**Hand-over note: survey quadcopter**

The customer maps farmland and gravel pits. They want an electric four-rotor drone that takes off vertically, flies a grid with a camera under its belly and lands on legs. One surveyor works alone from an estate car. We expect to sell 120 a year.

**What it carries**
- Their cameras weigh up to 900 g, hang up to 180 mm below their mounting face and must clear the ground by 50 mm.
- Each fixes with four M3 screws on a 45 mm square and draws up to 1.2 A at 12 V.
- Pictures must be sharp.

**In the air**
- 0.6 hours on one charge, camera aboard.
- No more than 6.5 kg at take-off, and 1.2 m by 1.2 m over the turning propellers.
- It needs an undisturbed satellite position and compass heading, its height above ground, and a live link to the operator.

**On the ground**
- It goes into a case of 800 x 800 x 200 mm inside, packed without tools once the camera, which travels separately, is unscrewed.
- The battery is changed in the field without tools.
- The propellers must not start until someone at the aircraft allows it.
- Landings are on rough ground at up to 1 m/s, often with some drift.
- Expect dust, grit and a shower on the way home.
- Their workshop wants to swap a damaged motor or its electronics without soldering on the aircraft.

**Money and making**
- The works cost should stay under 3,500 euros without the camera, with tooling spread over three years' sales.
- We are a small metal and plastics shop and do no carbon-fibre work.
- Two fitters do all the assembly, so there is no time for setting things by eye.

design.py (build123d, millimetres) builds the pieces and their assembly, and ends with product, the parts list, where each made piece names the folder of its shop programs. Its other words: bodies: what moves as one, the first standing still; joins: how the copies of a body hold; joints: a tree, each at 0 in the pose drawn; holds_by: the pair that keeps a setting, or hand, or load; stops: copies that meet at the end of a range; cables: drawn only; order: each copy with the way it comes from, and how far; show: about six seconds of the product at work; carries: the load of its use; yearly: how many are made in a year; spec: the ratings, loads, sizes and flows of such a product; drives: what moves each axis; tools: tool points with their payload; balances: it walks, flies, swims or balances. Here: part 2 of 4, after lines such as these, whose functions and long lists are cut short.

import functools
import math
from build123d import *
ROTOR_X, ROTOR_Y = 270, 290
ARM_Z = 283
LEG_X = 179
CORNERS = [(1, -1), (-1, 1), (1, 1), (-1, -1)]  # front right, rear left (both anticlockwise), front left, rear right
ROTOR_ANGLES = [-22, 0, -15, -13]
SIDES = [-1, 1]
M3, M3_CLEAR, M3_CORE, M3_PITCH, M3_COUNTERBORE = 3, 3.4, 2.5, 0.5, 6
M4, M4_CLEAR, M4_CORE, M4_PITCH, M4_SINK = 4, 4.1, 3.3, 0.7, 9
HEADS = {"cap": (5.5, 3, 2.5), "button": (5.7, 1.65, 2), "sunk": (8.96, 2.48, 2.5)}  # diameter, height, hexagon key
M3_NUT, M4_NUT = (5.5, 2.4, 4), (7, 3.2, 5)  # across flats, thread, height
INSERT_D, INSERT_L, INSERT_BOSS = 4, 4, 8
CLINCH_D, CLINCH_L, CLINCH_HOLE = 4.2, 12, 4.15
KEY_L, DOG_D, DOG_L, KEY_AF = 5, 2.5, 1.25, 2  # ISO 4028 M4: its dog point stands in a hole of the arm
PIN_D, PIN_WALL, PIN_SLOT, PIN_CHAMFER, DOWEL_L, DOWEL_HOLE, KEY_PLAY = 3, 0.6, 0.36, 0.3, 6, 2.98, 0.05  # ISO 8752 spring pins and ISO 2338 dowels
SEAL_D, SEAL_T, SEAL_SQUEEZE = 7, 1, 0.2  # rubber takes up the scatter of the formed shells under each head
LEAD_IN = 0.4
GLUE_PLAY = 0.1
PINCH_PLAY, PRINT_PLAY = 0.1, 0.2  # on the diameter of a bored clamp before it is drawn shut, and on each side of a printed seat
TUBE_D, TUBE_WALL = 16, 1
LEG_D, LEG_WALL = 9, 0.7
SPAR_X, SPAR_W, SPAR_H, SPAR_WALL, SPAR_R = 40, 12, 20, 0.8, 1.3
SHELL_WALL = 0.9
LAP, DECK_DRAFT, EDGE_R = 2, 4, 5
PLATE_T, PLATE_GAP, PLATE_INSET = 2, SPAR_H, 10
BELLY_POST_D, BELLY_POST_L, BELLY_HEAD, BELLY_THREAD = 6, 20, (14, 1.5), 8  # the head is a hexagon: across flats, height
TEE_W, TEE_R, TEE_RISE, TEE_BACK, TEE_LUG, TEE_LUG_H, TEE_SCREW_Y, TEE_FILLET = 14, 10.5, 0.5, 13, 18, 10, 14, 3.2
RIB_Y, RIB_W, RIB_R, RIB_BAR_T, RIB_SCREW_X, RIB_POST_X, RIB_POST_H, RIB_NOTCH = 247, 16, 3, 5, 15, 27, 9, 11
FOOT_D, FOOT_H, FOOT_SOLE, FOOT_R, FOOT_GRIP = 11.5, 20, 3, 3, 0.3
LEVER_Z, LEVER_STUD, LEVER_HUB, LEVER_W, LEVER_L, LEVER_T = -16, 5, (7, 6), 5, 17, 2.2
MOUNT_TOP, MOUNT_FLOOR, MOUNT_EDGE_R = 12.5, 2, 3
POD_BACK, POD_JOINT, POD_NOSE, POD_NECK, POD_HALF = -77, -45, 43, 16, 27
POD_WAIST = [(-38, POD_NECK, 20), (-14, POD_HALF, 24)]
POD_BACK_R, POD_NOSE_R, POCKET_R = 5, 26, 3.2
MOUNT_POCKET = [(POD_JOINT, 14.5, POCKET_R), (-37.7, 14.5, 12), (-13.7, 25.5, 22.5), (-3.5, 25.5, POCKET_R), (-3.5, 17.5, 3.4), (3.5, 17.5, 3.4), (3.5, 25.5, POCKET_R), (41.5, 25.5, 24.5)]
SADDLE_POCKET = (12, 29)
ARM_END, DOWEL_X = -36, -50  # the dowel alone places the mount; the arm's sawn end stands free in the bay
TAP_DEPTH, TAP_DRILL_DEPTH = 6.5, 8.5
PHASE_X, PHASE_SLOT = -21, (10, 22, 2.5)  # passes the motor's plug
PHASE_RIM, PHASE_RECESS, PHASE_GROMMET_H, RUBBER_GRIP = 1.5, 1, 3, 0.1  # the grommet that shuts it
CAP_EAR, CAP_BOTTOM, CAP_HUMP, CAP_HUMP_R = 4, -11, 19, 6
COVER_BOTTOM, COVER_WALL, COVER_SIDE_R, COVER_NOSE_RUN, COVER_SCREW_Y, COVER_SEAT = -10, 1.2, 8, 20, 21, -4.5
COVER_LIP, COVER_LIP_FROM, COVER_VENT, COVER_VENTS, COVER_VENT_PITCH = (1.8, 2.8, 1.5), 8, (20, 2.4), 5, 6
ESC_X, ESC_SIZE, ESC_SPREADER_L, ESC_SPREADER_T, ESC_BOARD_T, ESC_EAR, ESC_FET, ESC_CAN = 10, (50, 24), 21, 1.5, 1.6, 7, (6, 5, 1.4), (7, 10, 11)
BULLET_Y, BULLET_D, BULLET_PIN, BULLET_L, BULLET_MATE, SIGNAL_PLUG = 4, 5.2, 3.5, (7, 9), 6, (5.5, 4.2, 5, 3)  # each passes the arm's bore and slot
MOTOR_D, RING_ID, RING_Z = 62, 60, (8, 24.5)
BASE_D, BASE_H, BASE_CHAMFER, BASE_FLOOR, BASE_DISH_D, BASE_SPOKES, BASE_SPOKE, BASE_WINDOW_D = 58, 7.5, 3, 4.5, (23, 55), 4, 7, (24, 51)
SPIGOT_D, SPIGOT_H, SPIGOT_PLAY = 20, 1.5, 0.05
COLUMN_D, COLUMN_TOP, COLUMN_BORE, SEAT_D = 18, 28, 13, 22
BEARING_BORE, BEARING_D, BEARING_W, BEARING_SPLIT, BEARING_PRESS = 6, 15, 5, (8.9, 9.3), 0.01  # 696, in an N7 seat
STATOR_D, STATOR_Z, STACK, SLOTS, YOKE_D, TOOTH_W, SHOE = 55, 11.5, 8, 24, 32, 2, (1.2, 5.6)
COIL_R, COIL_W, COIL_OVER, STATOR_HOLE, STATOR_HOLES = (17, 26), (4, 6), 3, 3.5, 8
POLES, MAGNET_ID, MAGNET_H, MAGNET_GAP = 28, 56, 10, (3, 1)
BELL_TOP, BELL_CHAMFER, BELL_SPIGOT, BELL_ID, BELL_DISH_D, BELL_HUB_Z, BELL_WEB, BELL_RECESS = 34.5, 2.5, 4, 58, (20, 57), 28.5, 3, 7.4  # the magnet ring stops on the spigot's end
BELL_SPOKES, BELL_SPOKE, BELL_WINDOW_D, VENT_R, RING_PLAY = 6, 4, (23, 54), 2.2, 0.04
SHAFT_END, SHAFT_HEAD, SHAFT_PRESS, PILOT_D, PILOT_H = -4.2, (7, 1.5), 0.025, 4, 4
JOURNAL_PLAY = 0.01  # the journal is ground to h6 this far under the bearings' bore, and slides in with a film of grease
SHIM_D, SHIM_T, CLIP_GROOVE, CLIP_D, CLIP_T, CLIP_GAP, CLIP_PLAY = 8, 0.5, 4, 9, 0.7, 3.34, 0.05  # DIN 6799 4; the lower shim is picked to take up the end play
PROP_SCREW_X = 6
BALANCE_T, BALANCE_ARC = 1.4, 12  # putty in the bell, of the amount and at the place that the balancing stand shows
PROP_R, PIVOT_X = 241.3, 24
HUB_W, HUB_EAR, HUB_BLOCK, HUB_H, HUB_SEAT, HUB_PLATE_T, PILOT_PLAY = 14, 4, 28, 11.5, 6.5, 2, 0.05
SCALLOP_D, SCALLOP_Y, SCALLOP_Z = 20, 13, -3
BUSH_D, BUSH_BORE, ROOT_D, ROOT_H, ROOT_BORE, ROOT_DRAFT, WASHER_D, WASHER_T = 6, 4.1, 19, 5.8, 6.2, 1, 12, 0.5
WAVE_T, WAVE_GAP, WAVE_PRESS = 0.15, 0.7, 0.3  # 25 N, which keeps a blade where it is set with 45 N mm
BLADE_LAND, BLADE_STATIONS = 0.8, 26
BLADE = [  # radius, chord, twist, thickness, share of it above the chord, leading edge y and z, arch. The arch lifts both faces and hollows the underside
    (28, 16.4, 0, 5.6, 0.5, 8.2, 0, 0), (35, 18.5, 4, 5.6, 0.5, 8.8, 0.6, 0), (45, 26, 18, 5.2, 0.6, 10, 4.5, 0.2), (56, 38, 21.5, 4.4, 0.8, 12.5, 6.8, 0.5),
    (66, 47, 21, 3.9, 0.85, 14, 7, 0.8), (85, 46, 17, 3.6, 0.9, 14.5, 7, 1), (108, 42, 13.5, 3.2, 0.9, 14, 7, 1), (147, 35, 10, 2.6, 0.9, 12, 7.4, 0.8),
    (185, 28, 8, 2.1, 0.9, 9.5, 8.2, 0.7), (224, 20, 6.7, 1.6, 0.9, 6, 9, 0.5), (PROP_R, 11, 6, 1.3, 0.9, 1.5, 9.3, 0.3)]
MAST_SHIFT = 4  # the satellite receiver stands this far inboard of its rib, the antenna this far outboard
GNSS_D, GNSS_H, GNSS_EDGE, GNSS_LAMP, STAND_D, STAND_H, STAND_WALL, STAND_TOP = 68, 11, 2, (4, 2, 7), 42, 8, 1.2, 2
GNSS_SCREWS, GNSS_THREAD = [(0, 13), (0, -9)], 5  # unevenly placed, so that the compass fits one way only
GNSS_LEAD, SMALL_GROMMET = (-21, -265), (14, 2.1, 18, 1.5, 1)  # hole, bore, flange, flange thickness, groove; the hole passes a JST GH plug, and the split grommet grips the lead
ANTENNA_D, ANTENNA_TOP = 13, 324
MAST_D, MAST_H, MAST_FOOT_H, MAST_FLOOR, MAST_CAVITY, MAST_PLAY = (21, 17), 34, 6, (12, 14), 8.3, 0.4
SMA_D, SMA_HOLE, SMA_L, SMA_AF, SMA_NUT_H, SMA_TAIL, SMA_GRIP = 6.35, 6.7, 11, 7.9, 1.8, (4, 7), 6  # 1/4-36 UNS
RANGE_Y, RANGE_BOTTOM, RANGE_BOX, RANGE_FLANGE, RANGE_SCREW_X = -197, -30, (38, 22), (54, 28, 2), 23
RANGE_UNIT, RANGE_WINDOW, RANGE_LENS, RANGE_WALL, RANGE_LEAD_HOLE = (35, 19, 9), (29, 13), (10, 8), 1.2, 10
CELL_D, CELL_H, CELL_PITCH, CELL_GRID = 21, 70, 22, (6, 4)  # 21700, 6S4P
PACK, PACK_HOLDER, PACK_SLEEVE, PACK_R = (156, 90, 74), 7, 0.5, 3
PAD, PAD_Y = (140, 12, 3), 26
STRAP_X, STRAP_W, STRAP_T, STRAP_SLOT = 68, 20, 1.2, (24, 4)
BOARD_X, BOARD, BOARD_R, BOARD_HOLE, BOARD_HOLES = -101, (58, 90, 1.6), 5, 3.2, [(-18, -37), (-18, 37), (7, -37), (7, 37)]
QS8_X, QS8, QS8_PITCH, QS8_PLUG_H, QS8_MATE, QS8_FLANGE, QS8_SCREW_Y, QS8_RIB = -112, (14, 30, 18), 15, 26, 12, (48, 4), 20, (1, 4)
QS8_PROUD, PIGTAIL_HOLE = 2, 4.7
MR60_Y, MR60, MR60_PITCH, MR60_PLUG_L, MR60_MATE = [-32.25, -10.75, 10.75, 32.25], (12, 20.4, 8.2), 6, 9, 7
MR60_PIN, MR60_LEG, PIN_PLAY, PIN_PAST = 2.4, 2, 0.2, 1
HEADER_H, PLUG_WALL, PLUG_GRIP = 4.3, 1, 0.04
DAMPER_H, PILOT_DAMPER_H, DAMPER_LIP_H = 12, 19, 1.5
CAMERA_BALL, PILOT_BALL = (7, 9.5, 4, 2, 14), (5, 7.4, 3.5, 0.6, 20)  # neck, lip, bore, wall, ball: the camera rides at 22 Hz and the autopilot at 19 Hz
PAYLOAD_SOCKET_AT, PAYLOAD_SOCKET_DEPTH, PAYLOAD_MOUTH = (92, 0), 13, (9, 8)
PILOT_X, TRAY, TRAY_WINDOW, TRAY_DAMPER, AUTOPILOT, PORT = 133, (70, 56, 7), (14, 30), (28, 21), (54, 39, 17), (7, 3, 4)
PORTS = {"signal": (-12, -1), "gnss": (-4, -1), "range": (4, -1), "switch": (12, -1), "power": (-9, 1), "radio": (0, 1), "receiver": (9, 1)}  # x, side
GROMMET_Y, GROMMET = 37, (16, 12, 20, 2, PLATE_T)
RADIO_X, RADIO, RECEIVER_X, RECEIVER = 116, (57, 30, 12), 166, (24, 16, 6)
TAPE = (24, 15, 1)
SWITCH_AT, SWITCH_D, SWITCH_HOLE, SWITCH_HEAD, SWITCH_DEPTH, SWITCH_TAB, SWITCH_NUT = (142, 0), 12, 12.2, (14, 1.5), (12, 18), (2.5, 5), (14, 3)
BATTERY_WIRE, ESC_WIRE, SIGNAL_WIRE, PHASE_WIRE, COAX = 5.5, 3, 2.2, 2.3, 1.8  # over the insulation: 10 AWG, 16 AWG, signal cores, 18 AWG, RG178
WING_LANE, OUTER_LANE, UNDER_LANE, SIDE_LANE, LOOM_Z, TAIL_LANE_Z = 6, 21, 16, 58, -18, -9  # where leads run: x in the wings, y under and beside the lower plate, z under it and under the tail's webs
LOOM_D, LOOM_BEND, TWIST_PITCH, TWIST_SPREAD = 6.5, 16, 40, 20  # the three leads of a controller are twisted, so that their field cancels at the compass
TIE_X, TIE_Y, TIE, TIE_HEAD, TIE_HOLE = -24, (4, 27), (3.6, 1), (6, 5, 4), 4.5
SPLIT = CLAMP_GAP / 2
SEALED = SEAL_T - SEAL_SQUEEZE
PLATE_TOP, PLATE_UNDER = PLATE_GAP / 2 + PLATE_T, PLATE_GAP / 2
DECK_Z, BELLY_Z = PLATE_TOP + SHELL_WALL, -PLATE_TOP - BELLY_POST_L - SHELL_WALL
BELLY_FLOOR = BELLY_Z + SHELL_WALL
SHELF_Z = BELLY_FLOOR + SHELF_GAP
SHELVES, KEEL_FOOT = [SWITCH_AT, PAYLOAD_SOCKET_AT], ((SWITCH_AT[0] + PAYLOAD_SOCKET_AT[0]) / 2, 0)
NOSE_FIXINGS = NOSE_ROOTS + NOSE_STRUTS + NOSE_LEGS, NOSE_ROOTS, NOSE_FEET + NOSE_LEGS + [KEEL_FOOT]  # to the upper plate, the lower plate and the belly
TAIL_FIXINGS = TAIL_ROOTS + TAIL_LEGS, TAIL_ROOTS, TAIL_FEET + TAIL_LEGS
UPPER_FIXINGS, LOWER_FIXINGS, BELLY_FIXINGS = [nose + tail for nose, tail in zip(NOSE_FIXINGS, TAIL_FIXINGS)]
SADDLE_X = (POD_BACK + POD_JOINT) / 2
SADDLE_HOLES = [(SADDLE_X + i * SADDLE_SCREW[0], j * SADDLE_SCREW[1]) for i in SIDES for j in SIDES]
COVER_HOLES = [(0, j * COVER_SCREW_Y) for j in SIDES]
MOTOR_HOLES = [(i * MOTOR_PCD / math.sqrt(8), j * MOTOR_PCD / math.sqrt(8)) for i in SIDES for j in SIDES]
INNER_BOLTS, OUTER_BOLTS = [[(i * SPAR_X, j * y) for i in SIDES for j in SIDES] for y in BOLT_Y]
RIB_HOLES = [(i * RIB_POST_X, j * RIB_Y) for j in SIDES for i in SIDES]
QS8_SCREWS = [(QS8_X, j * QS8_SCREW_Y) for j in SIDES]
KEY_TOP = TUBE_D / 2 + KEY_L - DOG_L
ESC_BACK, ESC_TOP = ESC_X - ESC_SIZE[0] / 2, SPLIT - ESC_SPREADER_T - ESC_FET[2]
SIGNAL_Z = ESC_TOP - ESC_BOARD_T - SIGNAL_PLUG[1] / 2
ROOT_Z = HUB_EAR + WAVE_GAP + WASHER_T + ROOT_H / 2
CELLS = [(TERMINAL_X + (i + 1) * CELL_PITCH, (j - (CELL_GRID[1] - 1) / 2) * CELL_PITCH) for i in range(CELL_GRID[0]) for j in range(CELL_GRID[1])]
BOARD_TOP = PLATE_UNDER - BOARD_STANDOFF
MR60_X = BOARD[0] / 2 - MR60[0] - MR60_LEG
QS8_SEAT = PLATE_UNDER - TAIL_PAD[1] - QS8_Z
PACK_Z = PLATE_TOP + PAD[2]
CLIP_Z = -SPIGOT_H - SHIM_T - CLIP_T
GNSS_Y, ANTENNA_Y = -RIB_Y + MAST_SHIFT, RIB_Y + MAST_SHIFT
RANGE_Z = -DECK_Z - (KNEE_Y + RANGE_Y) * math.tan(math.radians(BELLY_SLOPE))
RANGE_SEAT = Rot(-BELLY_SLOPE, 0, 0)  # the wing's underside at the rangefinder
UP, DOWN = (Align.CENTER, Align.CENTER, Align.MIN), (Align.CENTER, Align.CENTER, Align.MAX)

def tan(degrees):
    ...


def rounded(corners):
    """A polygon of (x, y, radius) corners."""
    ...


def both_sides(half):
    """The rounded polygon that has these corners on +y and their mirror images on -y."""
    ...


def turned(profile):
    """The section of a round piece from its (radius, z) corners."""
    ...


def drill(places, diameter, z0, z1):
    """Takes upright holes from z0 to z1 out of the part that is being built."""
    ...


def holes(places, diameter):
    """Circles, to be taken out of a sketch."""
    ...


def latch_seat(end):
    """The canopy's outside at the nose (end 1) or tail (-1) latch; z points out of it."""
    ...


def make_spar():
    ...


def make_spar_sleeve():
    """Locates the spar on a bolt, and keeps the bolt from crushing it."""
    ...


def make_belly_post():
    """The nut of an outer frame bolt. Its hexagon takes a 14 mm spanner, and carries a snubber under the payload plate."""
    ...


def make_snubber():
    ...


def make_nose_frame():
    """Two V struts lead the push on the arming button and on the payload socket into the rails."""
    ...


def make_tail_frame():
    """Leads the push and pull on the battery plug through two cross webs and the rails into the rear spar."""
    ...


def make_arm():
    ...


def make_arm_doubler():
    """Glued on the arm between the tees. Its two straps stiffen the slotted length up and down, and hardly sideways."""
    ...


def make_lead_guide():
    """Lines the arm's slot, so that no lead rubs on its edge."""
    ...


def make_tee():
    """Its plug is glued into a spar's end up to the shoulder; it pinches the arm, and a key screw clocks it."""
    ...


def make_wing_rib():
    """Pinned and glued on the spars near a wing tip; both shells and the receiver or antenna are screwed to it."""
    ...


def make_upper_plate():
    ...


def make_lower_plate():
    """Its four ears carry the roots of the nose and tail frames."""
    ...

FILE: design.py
def make_foot():
    with BuildPart() as foot:
        Cylinder(FOOT_D / 2, FOOT_H, align=UP)
        fillet(foot.edges().sort_by(Axis.Z)[0], FOOT_R)
        drill([(0, 0)], LEG_D - FOOT_GRIP, FOOT_SOLE, FOOT_H)
    return foot.part


# ======== motor pod
def mount_outline():
    return both_sides([(POD_BACK, POD_NECK, POD_BACK_R), *POD_WAIST, (POD_NOSE, POD_HALF, POD_NOSE_R)])


def mount_pockets():
    """The bay for the speed controller, and the relief between the two saddles."""
    return both_sides(MOUNT_POCKET), both_sides([(SADDLE_X + i * SADDLE_POCKET[0] / 2, SADDLE_POCKET[1] / 2, POCKET_R) for i in SIDES])


def phase_outline(grow=0):
    """The slot for the motor's leads, made larger all round."""
    length, width, radius = PHASE_SLOT
    return both_sides([(PHASE_X + i * (length / 2 + grow), width / 2 + grow, radius + grow) for i in SIDES])


def make_motor_mount():
    floor = MOUNT_TOP - MOUNT_FLOOR
    with BuildPart() as mount:
        extrude(Pos(0, 0, SPLIT) * mount_outline(), amount=MOUNT_TOP - SPLIT)
        fillet(mount.faces().sort_by(Axis.Z)[-1].edges(), MOUNT_EDGE_R)
        for pocket in mount_pockets():
            extrude(pocket, amount=floor, mode=Mode.SUBTRACT)
        with BuildSketch(Plane.YZ.offset(POD_BACK)):
            Circle(TUBE_D / 2)
        extrude(amount=POD_JOINT - POD_BACK, mode=Mode.SUBTRACT)
        extrude(phase_outline(), amount=MOUNT_TOP, mode=Mode.SUBTRACT)
        extrude(Pos(0, 0, MOUNT_TOP) * phase_outline(PHASE_RIM), amount=-PHASE_RECESS, mode=Mode.SUBTRACT)
        drill([(0, 0)], SPIGOT_D, 0, MOUNT_TOP)
        chamfer(mount.faces().sort_by(Axis.Z)[-1].edges().filter_by(GeomType.CIRCLE).sort_by(SortBy.LENGTH).filter_by(lambda e: e.is_closed), LEAD_IN)
        drill(MOTOR_HOLES, M3_CLEAR, 0, MOUNT_TOP)
        drill([(DOWEL_X, 0)], DOWEL_HOLE, 0, MOUNT_TOP)
        drill(SADDLE_HOLES + COVER_HOLES, M3, SPLIT, SPLIT + TAP_DEPTH)
        drill(SADDLE_HOLES + COVER_HOLES, M3_CORE, SPLIT, SPLIT + TAP_DRILL_DEPTH)
    return mount.part


def make_phase_grommet():
    """Threaded on the motor's leads before their plug is soldered on. It shuts the slot against rain and grit, and the motor's base clamps its rim; z = 0 is the floor of the recess."""
    with BuildPart() as plug:
        extrude(phase_outline(PHASE_RIM - PRINT_PLAY), amount=PHASE_RECESS + SEAL_SQUEEZE)
        extrude(phase_outline(RUBBER_GRIP), amount=PHASE_RECESS - PHASE_GROMMET_H)
        chamfer(plug.faces().sort_by(Axis.Z)[0].edges(), LEAD_IN)
        drill([(PHASE_X, pin * MR60_PITCH) for pin in (-1, 0, 1)], PHASE_WIRE - RUBBER_GRIP, -PHASE_GROMMET_H, PHASE_GROMMET_H)
    return plug.part


def mount_cap_outline():
    return both_sides([(POD_BACK, POD_NECK, POD_BACK_R), (POD_JOINT - LEAD_IN, POD_NECK, 1)])


def make_mount_cap():
    with BuildPart() as cap:
        extrude(Pos(0, 0, -SPLIT) * mount_cap_outline(), amount=-CAP_EAR)
        with BuildSketch(Plane.YZ.offset(POD_BACK)):
            add(rounded([(-CAP_HUMP / 2, -SPLIT, 0), (-CAP_HUMP / 2, CAP_BOTTOM, CAP_HUMP_R), (CAP_HUMP / 2, CAP_BOTTOM, CAP_HUMP_R), (CAP_HUMP / 2, -SPLIT, 0)]))
        extrude(amount=POD_JOINT - LEAD_IN - POD_BACK)
        Cylinder(TUBE_D / 2, -4 * POD_BACK, rotation=(0, 90, 0), mode=Mode.SUBTRACT)
        drill(SADDLE_HOLES, M3_CLEAR, CAP_BOTTOM, 0)
    return cap.part


def cover_plan(side, nose, back=0):
    (x0, y0, r0), (x1, y1, r1) = POD_WAIST
    slide = side * math.tan(math.atan2(y1 - y0, x1 - x0) / 2)  # keeps the slanted flank parallel
    return both_sides([(POD_JOINT + back, POD_NECK - side, 0), (x0 + slide, POD_NECK - side, r0), (x1 + slide, POD_HALF - side, r1 - side), (POD_NOSE - nose, POD_HALF - side, POD_NOSE_R - side)])


def cover_body(wall):
    plans = []
    for angle in range(0, 91, 15):
        drop, lean = math.sin(math.radians(angle)), 1 - math.cos(math.radians(angle))
        plans.append(Pos(0, 0, SPLIT + (COVER_BOTTOM + wall - SPLIT) * drop) * cover_plan(wall + (COVER_SIDE_R - wall) * lean, wall + (COVER_NOSE_RUN - wall) * lean, wall))
    with BuildPart(mode=Mode.PRIVATE) as form:
        loft(plans)
    return form.part


def make_pod_cover():
    outside, room = cover_body(0), cover_body(COVER_WALL)
    lip_out, lip_in, lip_h = COVER_LIP
    nose = both_sides([(COVER_LIP_FROM, POD_HALF, 0), (POD_NOSE, POD_HALF, 0)])
    ledge = (cover_plan(COVER_WALL / 2, COVER_WALL / 2) - cover_plan(lip_in, lip_in)) & nose
    lip = (cover_plan(lip_out, lip_out) - cover_plan(lip_in, lip_in)) & nose
    with BuildPart() as cover:
        add(room)
        extrude(Pos(0, 0, SPLIT) * ledge, amount=-COVER_WALL, mode=Mode.SUBTRACT)
        drill(COVER_HOLES, INSERT_BOSS, COVER_BOTTOM, SPLIT - ESC_SPREADER_T)
        hollow = cover.part
        add(outside, mode=Mode.REPLACE)
        add(hollow, mode=Mode.SUBTRACT)
        extrude(Pos(0, 0, SPLIT) * lip, amount=lip_h)
        drill(COVER_HOLES, M3_CLEAR, COVER_BOTTOM, SPLIT)
        drill(COVER_HOLES, M3_COUNTERBORE, COVER_BOTTOM - 1, COVER_SEAT)
        with BuildSketch(Plane.YZ.offset(POD_JOINT)):
            Circle(TUBE_D / 2 + LEAD_IN / 2)
        extrude(amount=2 * COVER_WALL, mode=Mode.SUBTRACT)
        with BuildSketch(), GridLocations(COVER_VENT_PITCH, 0, COVER_VENTS, 1):
            SlotOverall(*COVER_VENT, rotation=90)
        extrude(amount=COVER_BOTTOM - 1, mode=Mode.SUBTRACT)
    return cover.part


def make_esc_spreader():
    with BuildPart() as spreader:
        with BuildSketch(Plane.XY.offset(SPLIT)):
            with Locations((ESC_BACK + ESC_SPREADER_L / 2, 0)):
                RectangleRounded(ESC_SPREADER_L, ESC_SIZE[1], 2)
            SlotCenterToCenter(2 * COVER_SCREW_Y, ESC_EAR, rotation=90)
            add(holes(COVER_HOLES, M3_CLEAR), mode=Mode.SUBTRACT)
        extrude(amount=-ESC_SPREADER_T)
    return spreader.part


def make_esc_board():
    """Six power transistors against the spreader and the controller below; at the supply end two capacitors, a pin for plus, a socket for minus and the signal socket."""
    (can_d, can_l, can_y), (plug_w, plug_h, _, mate) = ESC_CAN, SIGNAL_PLUG
    signal_socket = connector_socket(plug_w, plug_h, 2 * mate, mate)
    with BuildPart() as esc:
        with Locations((ESC_X, 0, ESC_TOP)):
            Box(*ESC_SIZE, ESC_BOARD_T, align=DOWN)
        with Locations((ESC_BACK + ESC_SPREADER_L / 2, 0, ESC_TOP)), GridLocations(ESC_SPREADER_L / 2, ESC_SIZE[1] / 3, 2, 3):
            Box(*ESC_FET, align=UP)
        with Locations((ESC_X, 0, ESC_TOP - ESC_BOARD_T)), GridLocations(ESC_SIZE[0] / 3, 0, 2, 1):
            Box(ESC_FET[0], ESC_FET[0], 1, align=DOWN)
        with Locations(*[Pos(ESC_BACK - LEAD_IN, j * can_y, ESC_TOP) * Rot(0, -90, 0) for j in SIDES]):
            Cylinder(can_d / 2, can_l, align=UP)
            with Locations((-ESC_BOARD_T / 2, 0, 0)):
                Box(ESC_BOARD_T / 2, can_d / 2, 2)
        with Locations(*[inboard(ESC_BACK, j * BULLET_Y, ESC_TOP) for j in SIDES]):
            Cylinder(BULLET_D / 2, BULLET_L[0], align=UP)
        with Locations(inboard(ESC_BACK - BULLET_L[0], -BULLET_Y, ESC_TOP)):
            Cylinder(BULLET_PIN / 2, BULLET_MATE, align=DOWN, mode=Mode.SUBTRACT)
        with Locations(inboard(ESC_BACK - BULLET_L[0], BULLET_Y, ESC_TOP)):
            Cylinder((BULLET_PIN + PLUG_GRIP) / 2, BULLET_MATE, align=UP)
        add(inboard(ESC_BACK + 2 * mate, 0, SIGNAL_Z) * signal_socket)
    return esc.part


def inboard(x, y, z):
    """A place in the pod whose z points along the arm toward the wing."""
    return Plane((x, y, z), x_dir=(0, -1, 0), z_dir=(-1, 0, 0)).location


def make_phase_socket():
    return connector_socket(MR60[1], MR60[2], MR60[0], MR60_MATE)


def make_minus_bullet():
    with BuildPart() as plug:
        Cylinder(BULLET_D / 2, BULLET_L[1], align=UP)
        Cylinder((BULLET_PIN + PLUG_GRIP) / 2, BULLET_MATE, align=DOWN)
    return plug.part


def make_plus_bullet():
    with BuildPart() as jack:
        Cylinder(BULLET_D / 2, BULLET_L[1], align=UP)
        drill([(0, 0)], BULLET_PIN, 0, BULLET_MATE)
    return jack.part


def make_signal_plug():
    return connector_plug(*SIGNAL_PLUG)


# ======== motor
def spoked_windows(diameters, count, spoke, first):
    with BuildSketch(mode=Mode.PRIVATE) as windows:
        Circle(diameters[1] / 2)
        Circle(diameters[0] / 2, mode=Mode.SUBTRACT)
        with PolarLocations(diameters[1] / 2, count, first):
            Rectangle(diameters[1], spoke, mode=Mode.SUBTRACT)
        fillet(windows.vertices(), VENT_R)
    return windows.sketch


def base_windows():
    return spoked_windows(BASE_WINDOW_D, BASE_SPOKES, BASE_SPOKE, 180 / BASE_SPOKES)


def bell_windows():
    return spoked_windows(BELL_WINDOW_D, BELL_SPOKES, BELL_SPOKE, 0)


def base_profiles():
    """Foot, column, upper and lower bearing seat, each as (radius, z) from its own end of the piece."""
    spigot, column, seat, bore = (SPIGOT_D - SPIGOT_PLAY) / 2, (COLUMN_D - RING_PLAY) / 2, (BEARING_D - BEARING_PRESS) / 2, COLUMN_BORE / 2
    foot = [(spigot - LEAD_IN, -SPIGOT_H), (spigot, LEAD_IN - SPIGOT_H), (spigot, 0), (BASE_D / 2 - BASE_CHAMFER, 0), (BASE_D / 2, BASE_CHAMFER)]
    top = [(column - LEAD_IN, COLUMN_TOP), (column, COLUMN_TOP - LEAD_IN), (column, STATOR_Z), (SEAT_D / 2, STATOR_Z), (SEAT_D / 2, BASE_H), (BASE_D / 2, BASE_H)]
    seats = [[(seat + LEAD_IN, end), (seat, end + way * LEAD_IN), (seat, end + way * BEARING_W), (bore, end + way * BEARING_W)] for end, way in ((COLUMN_TOP, -1), (-SPIGOT_H, 1))]
    return foot, top, *seats


def make_motor_base():
    foot, top, upper_seat, lower_seat = base_profiles()
    section, windows = turned(foot + top[::-1] + upper_seat + lower_seat[::-1]), base_windows()
    with BuildPart() as base:
        revolve(section, Axis.Z)
        with BuildSketch(Plane.XY.offset(BASE_FLOOR)):
            Circle(BASE_DISH_D[1] / 2)
            Circle(BASE_DISH_D[0] / 2, mode=Mode.SUBTRACT)
        extrude(amount=BASE_H, mode=Mode.SUBTRACT)
        extrude(windows, amount=BASE_H, mode=Mode.SUBTRACT)
        drill(MOTOR_HOLES, M3, 0, BASE_H)
    return base.part


@functools.cache
def make_stator():
    with BuildPart() as stator:
        with BuildSketch(Plane.XY.offset(STATOR_Z)):
            Circle(STATOR_D / 2)
            Circle(STATOR_D / 2 - SHOE[0], mode=Mode.SUBTRACT)
            with PolarLocations(STATOR_D / 2, SLOTS, 180 / SLOTS):
                Rectangle(4 * SHOE[0], math.pi * STATOR_D / SLOTS - SHOE[1], mode=Mode.SUBTRACT)
            with PolarLocations((STATOR_D + YOKE_D) / 4 - SHOE[0] / 2, SLOTS):
                Rectangle((STATOR_D - YOKE_D) / 2, TOOTH_W)
            Circle(YOKE_D / 2)
            Circle(COLUMN_D / 2, mode=Mode.SUBTRACT)
            with PolarLocations((YOKE_D + COLUMN_D) / 4, STATOR_HOLES):
                Circle(STATOR_HOLE / 2, mode=Mode.SUBTRACT)
        extrude(amount=STACK)
    return stator.part


def make_windings():
    """24 coils round the teeth, and the ring of wires that links them."""
    coil = both_sides([(r, w / 2, 0) for r, w in zip(COIL_R, COIL_W)])
    with BuildPart(mode=Mode.PRIVATE) as one:
        extrude(Pos(0, 0, STATOR_Z - COIL_OVER) * coil, amount=STACK + 2 * COIL_OVER)
        fillet(one.edges().filter_by(lambda e: e.length > COIL_R[1] - COIL_R[0] - 1 and abs(e.tangent_at().Z) < 0.1), TOOTH_W / 2 + LEAD_IN)
        with Locations((0, 0, STATOR_Z)):
            Box(2 * STATOR_D, TOOTH_W, STACK, align=UP, mode=Mode.SUBTRACT)
    with BuildPart() as windings:
        with PolarLocations(0, SLOTS):
            add(one.part)
        with BuildSketch(Plane.XY.offset(STATOR_Z - COIL_OVER / 2)):
            Circle(COIL_R[0] + 1)
            Circle(COIL_R[0] - 1, mode=Mode.SUBTRACT)
        extrude(amount=1)
    return windings.part


def make_magnet_ring():
    with BuildPart() as magnets:
        with BuildSketch(Plane.XY.offset(STATOR_Z + STACK / 2)):
            Circle((RING_ID - RING_PLAY) / 2)
            Circle(MAGNET_ID / 2, mode=Mode.SUBTRACT)
            with PolarLocations(MAGNET_ID / 2, POLES):
                Rectangle(*MAGNET_GAP, mode=Mode.SUBTRACT)
        extrude(amount=MAGNET_H / 2, both=True)
    return magnets.part


def make_flux_ring():
    with BuildPart() as ring:
        with BuildSketch(Plane.XY.offset(RING_Z[0])):
            Circle(MOTOR_D / 2)
            Circle(RING_ID / 2, mode=Mode.SUBTRACT)
        extrude(amount=RING_Z[1] - RING_Z[0])
    return ring.part


def bell_outside():
    spigot, rim = (RING_ID - RING_PLAY) / 2, RING_Z[1] - BELL_SPIGOT
    return [(spigot - LEAD_IN, rim), (spigot, rim + LEAD_IN), (spigot, RING_Z[1]), (MOTOR_D / 2, RING_Z[1]), (MOTOR_D / 2, BELL_TOP - BELL_CHAMFER), (MOTOR_D / 2 - BELL_CHAMFER, BELL_TOP)]


def make_bell_cap():
    section = turned([(BELL_ID / 2, RING_Z[1] - BELL_SPIGOT), *bell_outside(), (BEARING_BORE / 2, BELL_TOP), (BEARING_BORE / 2, BELL_HUB_Z), (BELL_ID / 2, BELL_HUB_Z)])
    windows = bell_windows()
    with BuildPart() as cap:
        revolve(section, Axis.Z)
        drill([(0, 0)], BELL_RECESS, BELL_TOP - SHAFT_HEAD[1], BELL_TOP)
        with BuildSketch(Plane.XY.offset(BELL_HUB_Z)):
            Circle(BELL_DISH_D[1] / 2)
            Circle(BELL_DISH_D[0] / 2, mode=Mode.SUBTRACT)
        extrude(amount=BELL_TOP - BELL_WEB - BELL_HUB_Z, mode=Mode.SUBTRACT)
        extrude(windows, amount=BELL_TOP, mode=Mode.SUBTRACT)
        drill([(i * PROP_SCREW_X, 0) for i in SIDES], M3, 0, BELL_TOP)
    return cap.part


def make_balance_putty():
    with BuildPart() as putty:
        with BuildSketch(Plane.XZ), Locations((BELL_DISH_D[1] / 2, BELL_HUB_Z)):
            Rectangle(BALANCE_T, BELL_TOP - BELL_WEB - BELL_HUB_Z, align=(Align.MAX, Align.MIN))
        revolve(axis=Axis.Z, revolution_arc=BALANCE_ARC)
    return putty.part


def shaft_profiles():
    """Shank and pilot as (radius, z), each from its own end to the head."""
    journal, press, head, pilot, top = (BEARING_BORE - JOURNAL_PLAY) / 2, (BEARING_BORE + SHAFT_PRESS) / 2, BELL_TOP - SHAFT_HEAD[1], (PILOT_D - PILOT_PLAY) / 2, BELL_TOP + PILOT_H
    return ([(journal - LEAD_IN, SHAFT_END), (journal, SHAFT_END + LEAD_IN), (journal, BELL_HUB_Z), (press, BELL_HUB_Z), (press, head), (SHAFT_HEAD[0] / 2, head)],
            [(pilot - LEAD_IN, top), (pilot, top - LEAD_IN), (pilot, BELL_TOP - LEAD_IN), (SHAFT_HEAD[0] / 2, BELL_TOP - LEAD_IN)])


def make_motor_shaft():
    """Its head lies in the bell cap and takes the thrust; the clip under the lower bearing passes it on."""
    shank, pilot = shaft_profiles()
    section = turned([(0, SHAFT_END), *shank, *pilot[::-1], (0, BELL_TOP + PILOT_H)])
    with BuildPart() as shaft:
        revolve(section, Axis.Z)
        with BuildSketch(Plane.XY.offset(CLIP_Z)):
            Circle(BEARING_BORE)
            Circle(CLIP_GROOVE / 2, mode=Mode.SUBTRACT)
        extrude(amount=CLIP_T + CLIP_PLAY, mode=Mode.SUBTRACT)
    return shaft.part


def ring(bore, outside, height):
    with BuildPart() as part:
        Cylinder(outside / 2, height, align=UP)
        Cylinder(bore / 2, height, align=UP, mode=Mode.SUBTRACT)
    return part.part


def make_bearing_inner():
    return ring(BEARING_BORE, BEARING_SPLIT[0], BEARING_W)


def make_bearing_outer():
    return ring(BEARING_SPLIT[1], BEARING_D, BEARING_W)


def make_shim():
    return ring(BEARING_BORE + GLUE_PLAY, SHIM_D, SHIM_T)


def make_shaft_clip():
    with BuildPart() as clip:
        with BuildSketch():
            Circle(CLIP_D / 2)
            Circle(CLIP_GROOVE / 2, mode=Mode.SUBTRACT)
            Rectangle(CLIP_D, CLIP_GAP, align=(Align.MIN, Align.CENTER), mode=Mode.SUBTRACT)
        extrude(amount=CLIP_T)
    return clip.part


# ======== propeller
def hub_outline():
    return Sketch() + SlotCenterToCenter(2 * PIVOT_X, HUB_W, mode=Mode.PRIVATE)


def make_prop_hub():
    screws, outline = [(i * PROP_SCREW_X, 0) for i in SIDES], hub_outline()
    with BuildPart() as hub:
        extrude(outline, amount=HUB_EAR)
        Box(HUB_BLOCK, HUB_W, HUB_H, align=UP)
        with Locations(*[(0, j * SCALLOP_Y, SCALLOP_Z) for j in SIDES]):
            Sphere(SCALLOP_D / 2, mode=Mode.SUBTRACT)
        drill([(0, 0)], PILOT_D, 0, HUB_H)
        drill(screws, M3_CLEAR, 0, HUB_H)
        drill(screws, M3_COUNTERBORE, HUB_SEAT, HUB_H)
        with Locations(*[Pos(i * PIVOT_X, 0, 0) * Rot(180, 0, 0) for i in SIDES]):
            CounterSinkHole(M4_CLEAR / 2, M4_SINK / 2, HUB_H, 90)
    return hub.part


def make_hub_plate():
    outline = hub_outline()
    with BuildPart() as plate:
        with BuildSketch():
            add(outline)
            add(holes([(i * PIVOT_X, 0) for i in SIDES], M4_CLEAR + LEAD_IN / 2), mode=Mode.SUBTRACT)
            add(holes([(i * PROP_SCREW_X, 0) for i in SIDES], M3_COUNTERBORE), mode=Mode.SUBTRACT)
        extrude(amount=HUB_PLATE_T)
    return plate.part


def make_pivot_bush():
    return ring(BUSH_BORE, BUSH_D, HUB_H - HUB_EAR)


def make_blade_washer():
    return ring(ROOT_BORE, WASHER_D, WASHER_T)


def make_wave_washer():
    """Three waves, drawn a little into the hub's ear and the washer that they press on."""
    wave, turns = (WAVE_GAP + WAVE_PRESS - WAVE_T) / 2, [math.radians(10 * k) for k in range(36)]
    rims = [Edge.make_spline([(d / 2 * math.cos(a), d / 2 * math.sin(a), wave * (1 + math.cos(3 * a)) - WAVE_PRESS / 2) for a in turns], periodic=True) for d in (ROOT_BORE, WASHER_D)]
    with BuildPart() as washer:
        extrude(Face.make_surface_from_curves(*rims), amount=WAVE_T, dir=(0, 0, 1))
    return washer.part

def blade_row(radius):
    """The row of BLADE at any radius, on curves that never overshoot the given rows."""
    k = max(i for i, row in enumerate(BLADE[:-1]) if row[0] <= radius)
    rates = [[(v - u) / (b[0] - a[0]) for u, v in zip(a, b)] for a, b in zip(BLADE, BLADE[1:])]
    slopes = [rates[0], *([2 * p * q / (p + q) if p * q > 0 else 0 for p, q in zip(a, b)] for a, b in zip(rates, rates[1:])), rates[-1]]
    h = BLADE[k + 1][0] - BLADE[k][0]
    t = (radius - BLADE[k][0]) / h
    return [(1 + 2 * t) * (1 - t) ** 2 * a + t * (1 - t) ** 2 * h * p + t * t * (3 - 2 * t) * b + t * t * (t - 1) * h * q for a, b, p, q in zip(BLADE[k], BLADE[k + 1], slopes[k], slopes[k + 1])]


def blade_chords(hand):
    """Leading edge, trailing edge, the thickness above and below, and the arch, from root to tip. hand 1 turns anticlockwise."""
    for k in range(BLADE_STATIONS + 1):
        share = k / BLADE_STATIONS
        radius, chord, twist, thick, above, y, z, arch = blade_row(BLADE[0][0] + (PROP_R - BLADE[0][0]) * (0.35 * share + 0.65 * share ** 2))
        front = Vector(radius - PIVOT_X, hand * y, z)
        back = front - Vector(0, hand * math.cos(math.radians(twist)), math.sin(math.radians(twist))) * chord
        yield front, back, (thick - BLADE_LAND) * above, (thick - BLADE_LAND) * (1 - above), arch


def blade(hand):
    land, sections = Vector(0, 0, BLADE_LAND / 2), []
    for front, back, above, below, arch in blade_chords(hand):
        skins = [Edge.make_bezier(front + land * s, front + land * s + Vector(0, 0, s * 0.87 * h), front + (back - front) / 3 + land * s + Vector(0, 0, s * 1.73 * h + 2.25 * arch), back + land * s) for s, h in ((1, above), (-1, below))]
        sections.append(Face(Wire([Edge.make_line(front - land, front + land), skins[0], Edge.make_line(back + land, back - land), skins[1]])))
    rim = ROOT_D / 2 - ROOT_H / 2 * tan(ROOT_DRAFT)
    root = turned([(ROOT_BORE / 2, -ROOT_H / 2), (rim, -ROOT_H / 2), (ROOT_D / 2, 0), (rim, ROOT_H / 2), (ROOT_BORE / 2, ROOT_H / 2)])
    with BuildPart() as part:
        loft(sections)
        revolve(root, Axis.Z)
    return part.part


def make_left_blade():
    return blade(1)


def make_right_blade():
    return blade(-1)


# ======== receiver, antenna and rangefinder
def make_gnss_stand():
    screws, hollow = [(i * RIB_SCREW_X, -MAST_SHIFT) for i in SIDES], STAND_H - STAND_TOP
    with BuildPart() as stand:
        Cylinder(STAND_D / 2, STAND_H, align=UP)
        chamfer(stand.edges().sort_by(Axis.Z)[-1], LEAD_IN)
        drill([(0, 0)], STAND_D - 2 * STAND_WALL, 0, hollow)
        with Locations(*screws):
            Cylinder(INSERT_BOSS / 2 + STAND_WALL, hollow, align=UP)
        drill(screws, INSERT_D, 0, INSERT_L)
        drill(screws, M3_CLEAR, 0, hollow)
        drill(GNSS_SCREWS, M3_CLEAR, 0, STAND_H)
    return stand.part


def make_gnss():
    with BuildPart() as puck:
        Cylinder(GNSS_D / 2, GNSS_H, align=UP)
        fillet(puck.edges().filter_by(GeomType.CIRCLE), GNSS_EDGE)
        with Locations((0, (GNSS_LAMP[1] - GNSS_D) / 2, GNSS_H / 2)):
            Box(*GNSS_LAMP, mode=Mode.SUBTRACT)
        drill(GNSS_SCREWS, M3, 0, GNSS_THREAD)
    return puck.part


def make_gnss_lamp():
    with BuildPart() as lamp:
        with Locations((0, (GNSS_LAMP[1] - GNSS_D) / 2, GNSS_H / 2)):
            Box(*GNSS_LAMP)
    return lamp.part


def make_antenna_mast():
    """Holds the SMA socket by its hexagon, and steadies the antenna above its thread."""
    screws, cavity = [(i * RIB_SCREW_X, -MAST_SHIFT) for i in SIDES], hex_bar(MAST_CAVITY, MAST_FLOOR[0])
    with BuildPart() as mast:
        Cone(MAST_D[0] / 2, MAST_D[1] / 2, MAST_H, align=UP)
        with BuildSketch(), Locations((0, -MAST_SHIFT)):
            SlotCenterToCenter(2 * RIB_SCREW_X, INSERT_BOSS + 1)
        extrude(amount=MAST_FOOT_H)
        drill([(0, 0)], ANTENNA_D + MAST_PLAY, MAST_FLOOR[1], MAST_H)
        chamfer(mast.faces().sort_by(Axis.Z)[-1].edges(), LEAD_IN)
        add(cavity, mode=Mode.SUBTRACT)
        drill([(0, 0)], SMA_HOLE, 0, MAST_H)
        drill(screws, INSERT_D, 0, INSERT_L)
        drill(screws, M3_CLEAR, 0, MAST_FOOT_H - 1)
    return mast.part


def hex_bar(flats, height):
    with BuildPart(mode=Mode.PRIVATE) as bar:
        with BuildSketch():
            RegularPolygon(flats / 2, 6, major_radius=False)
        extrude(amount=height)
    return bar.part


def make_sma_socket():
    with BuildPart() as socket:
        add(Pos(0, 0, -SMA_NUT_H) * hex_bar(SMA_AF, SMA_NUT_H))
        Cylinder(SMA_D / 2, SMA_L, align=UP)
        Cylinder(SMA_TAIL[0] / 2, SMA_TAIL[1], align=DOWN)
    return socket.part


def plain_nut(flats, height, thread):
    with BuildPart() as nut:
        add(hex_bar(flats, height))
        drill([(0, 0)], thread, 0, height)
    return nut.part


def make_sma_nut():
    return plain_nut(SMA_AF, SMA_NUT_H, SMA_D)


def make_antenna():
    with BuildPart() as antenna:
        Cylinder(ANTENNA_D / 2, ANTENNA_TOP - (DECK_Z + MAST_FLOOR[0] + SMA_L - SMA_GRIP), align=UP)
        fillet(antenna.edges().sort_by(Axis.Z)[-1], ANTENNA_D / 4)
        drill([(0, 0)], SMA_D, 0, SMA_GRIP)
    return antenna.part


def make_range_housing():
    """Sits on the wing's sloping underside and holds the rangefinder plumb."""
    bottom = RANGE_BOTTOM - RANGE_Z
    with BuildPart() as housing:
        with BuildSketch(Plane.XY.offset(bottom)):
            RectangleRounded(*RANGE_BOX, 2)
        extrude(amount=EDGE_R - bottom)
        chamfer(housing.faces().sort_by(Axis.Z)[0].edges(), LEAD_IN)
        split(bisect_by=Plane(RANGE_SEAT).offset(-SEALED), keep=Keep.BOTTOM)
        with BuildSketch(Plane(RANGE_SEAT).offset(-SEALED)):
            RectangleRounded(*RANGE_FLANGE[:2], EDGE_R)
        extrude(amount=-RANGE_FLANGE[2])
        with BuildSketch(Plane.XY.offset(bottom + RANGE_WALL)):
            RectangleRounded(RANGE_UNIT[0] + LEAD_IN, RANGE_UNIT[1] + LEAD_IN, 1)
        extrude(amount=-2 * bottom, mode=Mode.SUBTRACT)
        with BuildSketch():
            SlotOverall(*RANGE_WINDOW)
        extrude(amount=bottom, mode=Mode.SUBTRACT)
        with Locations(RANGE_SEAT):
            drill([(i * RANGE_SCREW_X, 0) for i in SIDES], M3_CLEAR, -EDGE_R, 0)
    return housing.part


def make_housing_gasket():
    with BuildPart() as gasket:
        with BuildSketch():
            RectangleRounded(*RANGE_FLANGE[:2], EDGE_R)
            RectangleRounded(*RANGE_UNIT[:2], 2, mode=Mode.SUBTRACT)
            add(holes([(i * RANGE_SCREW_X, 0) for i in SIDES], M3_CLEAR), mode=Mode.SUBTRACT)
        extrude(amount=SEAL_T)
    return gasket.part


def make_rangefinder():
    with BuildPart() as unit:
        with BuildSketch():
            RectangleRounded(*RANGE_UNIT[:2], 2)
        extrude(amount=RANGE_UNIT[2])
        drill([(i * RANGE_LENS[1], 0) for i in SIDES], RANGE_LENS[0], 0, 1)
    return unit.part


# ======== supply and avionics
def make_cell():
    with BuildPart() as cell:
        Cylinder(CELL_D / 2, CELL_H, align=UP)
    return cell.part


def make_cell_holder():
    """With the nickel strips and their cover in its floor."""
    floor = (PACK[2] - CELL_H) / 2 - PACK_SLEEVE
    with BuildPart() as holder:
        Box(PACK[0], PACK[1] - 2 * PACK_SLEEVE, PACK_HOLDER, align=UP)
        fillet(holder.edges().filter_by(Axis.X).group_by(Axis.Z)[0], PACK_R - PACK_SLEEVE)
        drill(CELLS, CELL_D, floor, PACK_HOLDER)
    return holder.part


def make_pack_sleeve():
    with BuildPart() as sleeve:
        with BuildSketch(Plane.YZ), Locations((0, PACK[2] / 2)):
            RectangleRounded(*PACK[1:], PACK_R)
            RectangleRounded(PACK[1] - 2 * PACK_SLEEVE, PACK[2] - 2 * PACK_SLEEVE, PACK_R - PACK_SLEEVE, mode=Mode.SUBTRACT)
        extrude(amount=PACK[0] / 2, both=True)
    return sleeve.part


def make_pack_terminal():
    """Behind the cells: fuse, protection, thermistor, balance socket and the two leads."""
    with BuildPart() as block:
        Box(CELL_D, CELL_GRID[1] * CELL_D, PACK[2] - 2 * (PACK_HOLDER + PACK_SLEEVE), align=UP)
        with Locations((-CELL_D / 2, 0, PACK[2] / 2 + PACK_HOLDER)):
            Box(2 * PORT[1], CELL_D, PORT[2], mode=Mode.SUBTRACT)
    return block.part


def make_battery_strap():
    height = PACK[2] + PAD[2] + PLATE_T
    with BuildPart() as strap:
        with BuildSketch(Plane.YZ), Locations((0, height / 2)):
            add(rounded([(y * (PACK[1] / 2 + STRAP_T), z * (height / 2 + STRAP_T), STRAP_T + (PACK_R if z > 0 else 1)) for y, z in ((-1, -1), (1, -1), (1, 1), (-1, 1))]))
            add(rounded([(y * PACK[1] / 2, z * height / 2, PACK_R if z > 0 else 1) for y, z in ((-1, -1), (1, -1), (1, 1), (-1, 1))]), mode=Mode.SUBTRACT)
        extrude(amount=STRAP_W / 2, both=True)
    return strap.part


def make_loom_tie():
    """Holds one wing's leads under the lower plate, so that no pull reaches their plugs; z = 0 is the plate's top."""
    width, thick = TIE
    span, drop = TIE_Y[1] - TIE_Y[0] - thick, -PLATE_UNDER - LOOM_Z + LOOM_D / 2
    with BuildPart() as tie:
        with BuildSketch(Plane.YZ), Locations((0, -drop / 2)):
            RectangleRounded(span + 2 * thick, drop + 2 * thick, 2 * thick)
            RectangleRounded(span, drop, thick, mode=Mode.SUBTRACT)
        extrude(amount=width / 2, both=True)
        Box(*TIE_HEAD, align=UP)
    return tie.part


def make_power_board():
    with BuildPart() as board:
        with BuildSketch():
            RectangleRounded(*BOARD[:2], BOARD_R)
            add(holes(BOARD_HOLES, BOARD_HOLE), mode=Mode.SUBTRACT)
            add(holes([(QS8_X - BOARD_X, j * QS8_PITCH / 2) for j in SIDES], PIGTAIL_HOLE), mode=Mode.SUBTRACT)
            add(holes([(MR60_X, y + pin * MR60_PITCH) for y in MR60_Y for pin in (-1, 0, 1)], MR60_PIN + PIN_PLAY), mode=Mode.SUBTRACT)
        extrude(amount=BOARD[2])
    return board.part


def keyed(length, width):
    """A connector's outline, with two corners cut so that it goes in one way only."""
    key = min(length, width) / 4
    return rounded([(-length / 2, -width / 2, 0), (length / 2, -width / 2, 0), (length / 2, width / 2 - key, 0), (length / 2 - key, width / 2, 0), (key - length / 2, width / 2, 0), (-length / 2, width / 2 - key, 0)])


def connector_socket(length, width, height, mate):
    with BuildPart() as socket:
        extrude(keyed(length, width), amount=height)
        extrude(Pos(0, 0, height) * keyed(length - 2 * PLUG_WALL, width - 2 * PLUG_WALL), amount=-mate, mode=Mode.SUBTRACT)
    return socket.part


def connector_plug(length, width, height, mate):
    with BuildPart() as plug:
        extrude(keyed(length, width), amount=height)
        extrude(keyed(length - 2 * PLUG_WALL + PLUG_GRIP, width - 2 * PLUG_WALL + PLUG_GRIP), amount=-mate)
    return plug.part


def make_battery_socket():
    """Its flange is screwed under the tail frame's pad, which takes the push and pull; two short leads join it to the power board."""
    shell, (span, thick) = connector_socket(*QS8, QS8_MATE), QS8_FLANGE
    with BuildPart() as socket:
        add(shell)
        with BuildSketch(Plane.XY.offset(QS8_SEAT)):
            RectangleRounded(QS8[0], span, PACK_R)
            add(keyed(*QS8[:2]), mode=Mode.SUBTRACT)
            add(holes([(0, y) for _, y in QS8_SCREWS], M3), mode=Mode.SUBTRACT)
        extrude(amount=-thick)
    return socket.part


def make_battery_plug():
    """Stands wholly above the upper plate, with ribs for finger and thumb on its narrow sides."""
    body, (rib, pitch) = connector_plug(*QS8[:2], QS8_PLUG_H, QS8_MATE), QS8_RIB
    with BuildPart() as plug:
        add(body)
        with Locations(*[(0, 0, z) for z in range(QS8_PLUG_H - rib, QS8_PLUG_H // 4, -pitch)]):
            Box(QS8[0] / 2, QS8[1] + 2 * rib, 2 * rib)
    return plug.part


def make_esc_socket():
    """Lies on the board, with its three legs bent down behind it."""
    shell = connector_socket(MR60[1], MR60[2], MR60[0], MR60_MATE)
    with BuildPart() as socket:
        add(shell)
        with GridLocations(MR60_PITCH, 0, 3, 1):
            Box(MR60_PIN + PIN_PLAY, MR60_PIN, MR60_LEG + MR60_PIN / 2 + PIN_PLAY, align=DOWN)
            with Locations(Pos(0, 0, -MR60_LEG) * Rot(90, 0, 0)):
                Cylinder(MR60_PIN / 2, MR60[2] / 2 + BOARD[2] + PIN_PAST, align=UP)
    return socket.part


def make_esc_plug():
    return connector_plug(MR60[1], MR60[2], MR60_PLUG_L, MR60_MATE)


def make_payload_socket():
    """A keyed push-pull socket, size 1B, almost flush with the belly."""
    mouth_d, mouth_depth = PAYLOAD_MOUTH
    with BuildPart() as socket:
        Cylinder(SWITCH_HEAD[0] / 2, SWITCH_HEAD[1], align=UP)
        chamfer(socket.edges().sort_by(Axis.Z)[-1], LEAD_IN)
        Cylinder(SWITCH_D / 2, PAYLOAD_SOCKET_DEPTH, align=DOWN)
        with Locations((0, 0, SWITCH_HEAD[1])):
            Cylinder(mouth_d / 2, mouth_depth, align=DOWN, mode=Mode.SUBTRACT)
            Box(mouth_d / 2 + PLUG_WALL / 2, PLUG_WALL, mouth_depth, align=(Align.MIN, Align.CENTER, Align.MAX), mode=Mode.SUBTRACT)
    return socket.part


def cased(size, ports):
    """A unit in its case, with sockets at (x, side) in its long sides."""
    with BuildPart() as case:
        with BuildSketch():
            RectangleRounded(*size[:2], PACK_R)
        extrude(amount=size[2])
        chamfer(case.faces().sort_by(Axis.Z)[-1].edges(), 1)
        with Locations(*[(x, side * size[1] / 2, size[2] / 2) for x, side in ports]):
            Box(PORT[0], PORT[1], min(PORT[2], size[2] / 2))
    return case.part


def make_autopilot():
    return cased(AUTOPILOT, PORTS.values())


def make_radio():
    return cased(RADIO, [(PILOT_X - RADIO_X, -1)])


def make_receiver():
    return cased(RECEIVER, [(0, -1)])


def make_tape():
    with BuildPart() as tape:
        Box(*TAPE, align=UP)
    return tape.part


def damper_ball(neck, lip, bore, wall, ball, height):
    """A hollow rubber ball with a neck for a 2 mm plate at each end; z = 0 is its middle."""
    with BuildPart() as damper:
        Sphere(ball / 2)
        Cylinder(ball, height, mode=Mode.INTERSECT)
        Cylinder(lip / 2, height)
        Cylinder(neck / 2, height + 2 * PLATE_T)
        with Locations(*[(0, 0, j * (height / 2 + PLATE_T + DAMPER_LIP_H / 2)) for j in SIDES]):
            Cylinder(lip / 2, DAMPER_LIP_H)
        Sphere(ball / 2 - wall, mode=Mode.SUBTRACT)
        Cylinder(bore / 2, 3 * height, mode=Mode.SUBTRACT)
    return damper.part


def make_damper():
    return damper_ball(*CAMERA_BALL, DAMPER_H)


def make_autopilot_damper():
    return damper_ball(*PILOT_BALL, PILOT_DAMPER_H)


def grommet(hole, bore, flange, thick, panel):
    with BuildPart() as part:
        with Locations((0, 0, thick / 2), (0, 0, -panel - thick / 2)):
            Cylinder(flange / 2, thick)
        fillet(part.edges().filter_by(GeomType.CIRCLE), 0.4 * thick)
        Cylinder(hole / 2, panel, align=DOWN)
        Cylinder(bore / 2, flange, mode=Mode.SUBTRACT)
        fillet(part.edges().filter_by(GeomType.CIRCLE).filter_by(lambda e: abs(e.radius - bore / 2) < 0.01), 0.2 * thick)
    return part.part


def make_plate_grommet():
    return grommet(*GROMMET)


def make_wing_grommet():
    return grommet(*SMALL_GROMMET)


def make_arming_switch():
    with BuildPart() as switch:
        Cylinder(SWITCH_HEAD[0] / 2, SWITCH_HEAD[1], align=UP)
        chamfer(switch.edges().sort_by(Axis.Z)[-1], 2 * LEAD_IN)
        Cylinder(SWITCH_D / 2 - 1.5, SWITCH_HEAD[1] + LEAD_IN, align=UP)
        Cylinder(SWITCH_D / 2, SWITCH_DEPTH[0], align=DOWN)
        Cylinder(SWITCH_D / 2 - 1, SWITCH_DEPTH[1], align=DOWN)
        with Locations(*[(i * SWITCH_TAB[0], 0, -SWITCH_DEPTH[1]) for i in SIDES]):
            Box(0.5, SWITCH_TAB[0], SWITCH_TAB[1], align=DOWN)
    return switch.part


def make_switch_seal():
    return ring(SWITCH_D, SWITCH_HEAD[0] + 1, SEAL_T)


def make_switch_nut():
    return plain_nut(*SWITCH_NUT, SWITCH_D)


# ======== standard fasteners
def screw(kind, length):
    """ISO 4762 (cap) or ISO 7380 (button) M3, or ISO 10642 (sunk) M4."""
    d, (head, height, flats) = (M4 if kind == "sunk" else M3), HEADS[kind]
    top = 0 if kind == "sunk" else height
    crown = {"cap": [(d / 2, 0), (head / 2, 0), (head / 2, height - 0.3), (head / 2 - 0.25, height)],
             "button": [(d / 2, 0), (head / 2, 0), (head / 2, 0.25), (0.42 * head, 0.55 * height), (0.24 * head, height)],
             "sunk": [(d / 2, -height), (head / 2, 0)]}[kind]
    section = turned([(0, -length), (d / 2 - 0.35, -length), (d / 2, 0.35 - length), *crown, (0, top)])
    key = hex_bar(flats, height)
    with BuildPart() as part:
        revolve(section, Axis.Z)
        add(Pos(0, 0, top - 0.55 * height) * key, mode=Mode.SUBTRACT)
    return part.part


def lock_nut(size, d):
    flats, thread, height = size
    with BuildPart() as nut:
        add(hex_bar(flats, thread))
        Cylinder(0.47 * flats, height, align=UP)
        fillet(nut.edges().sort_by(Axis.Z)[-1], 0.1 * flats)
        drill([(0, 0)], d, 0, height)
    return nut.part


def make_sealing_washer():
    return ring(M3, SEAL_D, SEAL_T)


def make_insert():
    with BuildPart() as insert:
        Cylinder(INSERT_D / 2, INSERT_L, align=DOWN)
        drill([(0, 0)], M3, -INSERT_L, 0)
    return insert.part


def make_clinch_standoff():
    return ring(M3, CLINCH_D, CLINCH_L)


def make_key_screw():
    """ISO 4028; z = 0 is its top."""
    body, key = DOG_L - KEY_L, hex_bar(KEY_AF, KEY_AF)
    section = turned([(0, 0), (M4 / 2 - 0.35, 0), (M4 / 2, -0.35), (M4 / 2, body + 0.35), (M4 / 2 - 0.35, body), (DOG_D / 2, body), (DOG_D / 2, -KEY_L), (0, -KEY_L)])
    with BuildPart() as part:
        revolve(section, Axis.Z)
        add(Pos(0, 0, -KEY_AF) * key, mode=Mode.SUBTRACT)
    return part.part


def make_dowel():
    with BuildPart() as pin:
        Cylinder(PIN_D / 2, DOWEL_L, align=UP)
        chamfer(pin.edges().filter_by(GeomType.CIRCLE), PIN_CHAMFER)
    return pin.part


def make_spring_pin():
    length = 2 * PLATE_TOP
    with BuildPart() as pin:
        Cylinder(PIN_D / 2, length)
        chamfer(pin.edges().filter_by(GeomType.CIRCLE), PIN_CHAMFER)
        Cylinder(PIN_D / 2 - PIN_WALL, length, mode=Mode.SUBTRACT)
        Box(PIN_D, PIN_SLOT, length, align=(Align.MIN, Align.CENTER, Align.CENTER), mode=Mode.SUBTRACT)
    return pin.part


# ======== places
FRAME = Pos(0, 0, ARM_Z)
FLIP = Rot(180, 0, 0)
PODS = [FRAME * Pos(i * ROTOR_X, j * ROTOR_Y, 0) * Rot(0, 0, 0 if i > 0 else 180) for i, j in CORNERS]
MOTORS = [pod * Pos(0, 0, MOUNT_TOP) for pod in PODS]
ROTORS = [FRAME * Pos(i * ROTOR_X, j * ROTOR_Y, MOUNT_TOP) * Rot(0, 0, angle) for (i, j), angle in zip(CORNERS, ROTOR_ANGLES)]
HUBS = [rotor * Pos(0, 0, BELL_TOP) for rotor in ROTORS]
PIVOTS = [hub * Rot(0, 0, turn) * Pos(PIVOT_X, 0, 0) for hub in HUBS for turn in (0, 180)]
ROOTS = [pivot * Pos(0, 0, ROOT_Z) for pivot in PIVOTS]
COLLARS = [FRAME * Pos(i * LEG_X, j * ROTOR_Y, 0) * Rot(0, 0, 0 if j < 0 else 180) for i, j in CORNERS]
LEVERS = [Plane((i * (LEG_X + LEG_D / 2 + LEVER_STUD), j * ROTOR_Y, ARM_Z + LEVER_Z), x_dir=(0, i, 0), z_dir=(i, 0, 0)).location for i, j in CORNERS]
WINGS = [FRAME * Rot(0, 0, 0 if j > 0 else 180) for j in SIDES]
TEES = [wing * Pos(i * SPAR_X, ROTOR_Y, 0) for wing in WINGS for i in SIDES]
STAND, MAST = FRAME * Pos(0, GNSS_Y, DECK_Z), FRAME * Pos(0, ANTENNA_Y, DECK_Z)
RANGE = FRAME * Pos(0, RANGE_Y, RANGE_Z)
BATTERY = FRAME * Pos(0, 0, PACK_Z)
SOCKETS = [FRAME * Plane((BOARD_X + BOARD[0] / 2 - MR60[0], y, BOARD_TOP + MR60[2] / 2), x_dir=(0, 1, 0), z_dir=(1, 0, 0)).location for y in MR60_Y]
SWITCH, OUTLET = [FRAME * Pos(*place, SHELF_Z) * FLIP for place in SHELVES]
LATCHES = [FRAME * latch_seat(end) for end in (1, -1)]
SHELL_SEATS = [FRAME * Pos(x, y, z) * FLIP for places, z in ((BELLY_FIXINGS, BELLY_Z), (RIB_HOLES, -DECK_Z)) for x, y in places]


def at(places, z, turn=Location()):
    return [FRAME * Pos(x, y, z) * turn for x, y in places]


def on(frames, places, z, turn=Location()):
    return [frame * Pos(x, y, z) * turn for frame in frames for x, y in places]


def frame_seats(fixings):
    upper, lower, belly = fixings
    return at(upper, PLATE_UNDER) + at(lower, -PLATE_UNDER, FLIP) + at(belly, BELLY_FLOOR, FLIP)


def copies(piece, places):
    return [place * piece for place in places]


if __name__ == "__main__":
    insert, m3_nut, cap_10, button_6, button_8 = make_insert(), lock_nut(M3_NUT, M3), screw("cap", 10), screw("button", 6), screw("button", 8)
    button_10, tape, key, panel_seal, panel_nut, mr60_plug = screw("button", 10), make_tape(), make_key_screw(), make_switch_seal(), make_switch_nut(), make_esc_plug()
    centre, prop_screws = [(0, 0)], [(i * PROP_SCREW_X, 0) for i in SIDES]
    range_screws = [(i * RANGE_SCREW_X, 0) for i in SIDES]
    bearing_z = (-SPIGOT_H, COLUMN_TOP - BEARING_W)
    assembly = Compound(children=[
        FRAME * Pos(0, 0, -PLATE_TOP) * make_lower_plate(),  # Lower plate-1
        FRAME * Pos(0, 0, PLATE_UNDER) * make_upper_plate(),  # Upper plate-1
        *copies(make_spar(), at([(i * SPAR_X, 0) for i in SIDES], 0)),  # Spar
        *copies(make_spar_sleeve(), at(OUTER_BOLTS + INNER_BOLTS, -PLATE_UNDER)),  # Spar sleeve
        *copies(screw("button", 30), at(OUTER_BOLTS + INNER_BOLTS, PLATE_TOP)),  # Clamp bolt
        *copies(m3_nut, at(INNER_BOLTS, -PLATE_TOP, FLIP)),  # Clamp nut
        *copies(make_belly_post(), at(OUTER_BOLTS, BELLY_FLOOR)),  # Belly post
        *copies(make_snubber(), at(OUTER_BOLTS, BELLY_FLOOR + BELLY_HEAD[1])),  # Camera snubber
        FRAME * make_nose_frame(),  # Nose frame-1
        FRAME * make_tail_frame(),  # Tail frame-1
        *copies(insert, frame_seats(NOSE_FIXINGS)),  # Nose insert
        *copies(insert, frame_seats(TAIL_FIXINGS)),  # Tail insert
        *copies(button_6, at(UPPER_FIXINGS, PLATE_TOP) + at(LOWER_FIXINGS, -PLATE_TOP, FLIP)),  # Frame screw
        *copies(make_wing_rib(), on(WINGS, [(0, RIB_Y)], 0)),  # Wing rib
        *copies(insert, at(RIB_HOLES, SHELL_WALL - DECK_Z, FLIP)),  # Rib insert
        *copies(make_spring_pin(), at([(i * SPAR_X, j * RIB_Y) for j in SIDES for i in SIDES], 0)),  # Rib pin
        *copies(make_tee(), TEES),  # Tee
        *copies(cap_10, on(TEES, [(0, TEE_SCREW_Y)], TEE_LUG_H / 2)),  # Tee screw
        *copies(key, on(TEES, centre, KEY_TOP)),  # Tee key
        *copies(make_arm(), on(WINGS, [(0, ROTOR_Y)], 0)),  # Arm
        *copies(make_arm_doubler(), on(WINGS, [(0, ROTOR_Y)], 0)),  # Arm doubler
        *copies(make_lead_guide(), on(WINGS, [(0, ROTOR_Y)], 0)),  # Lead guide
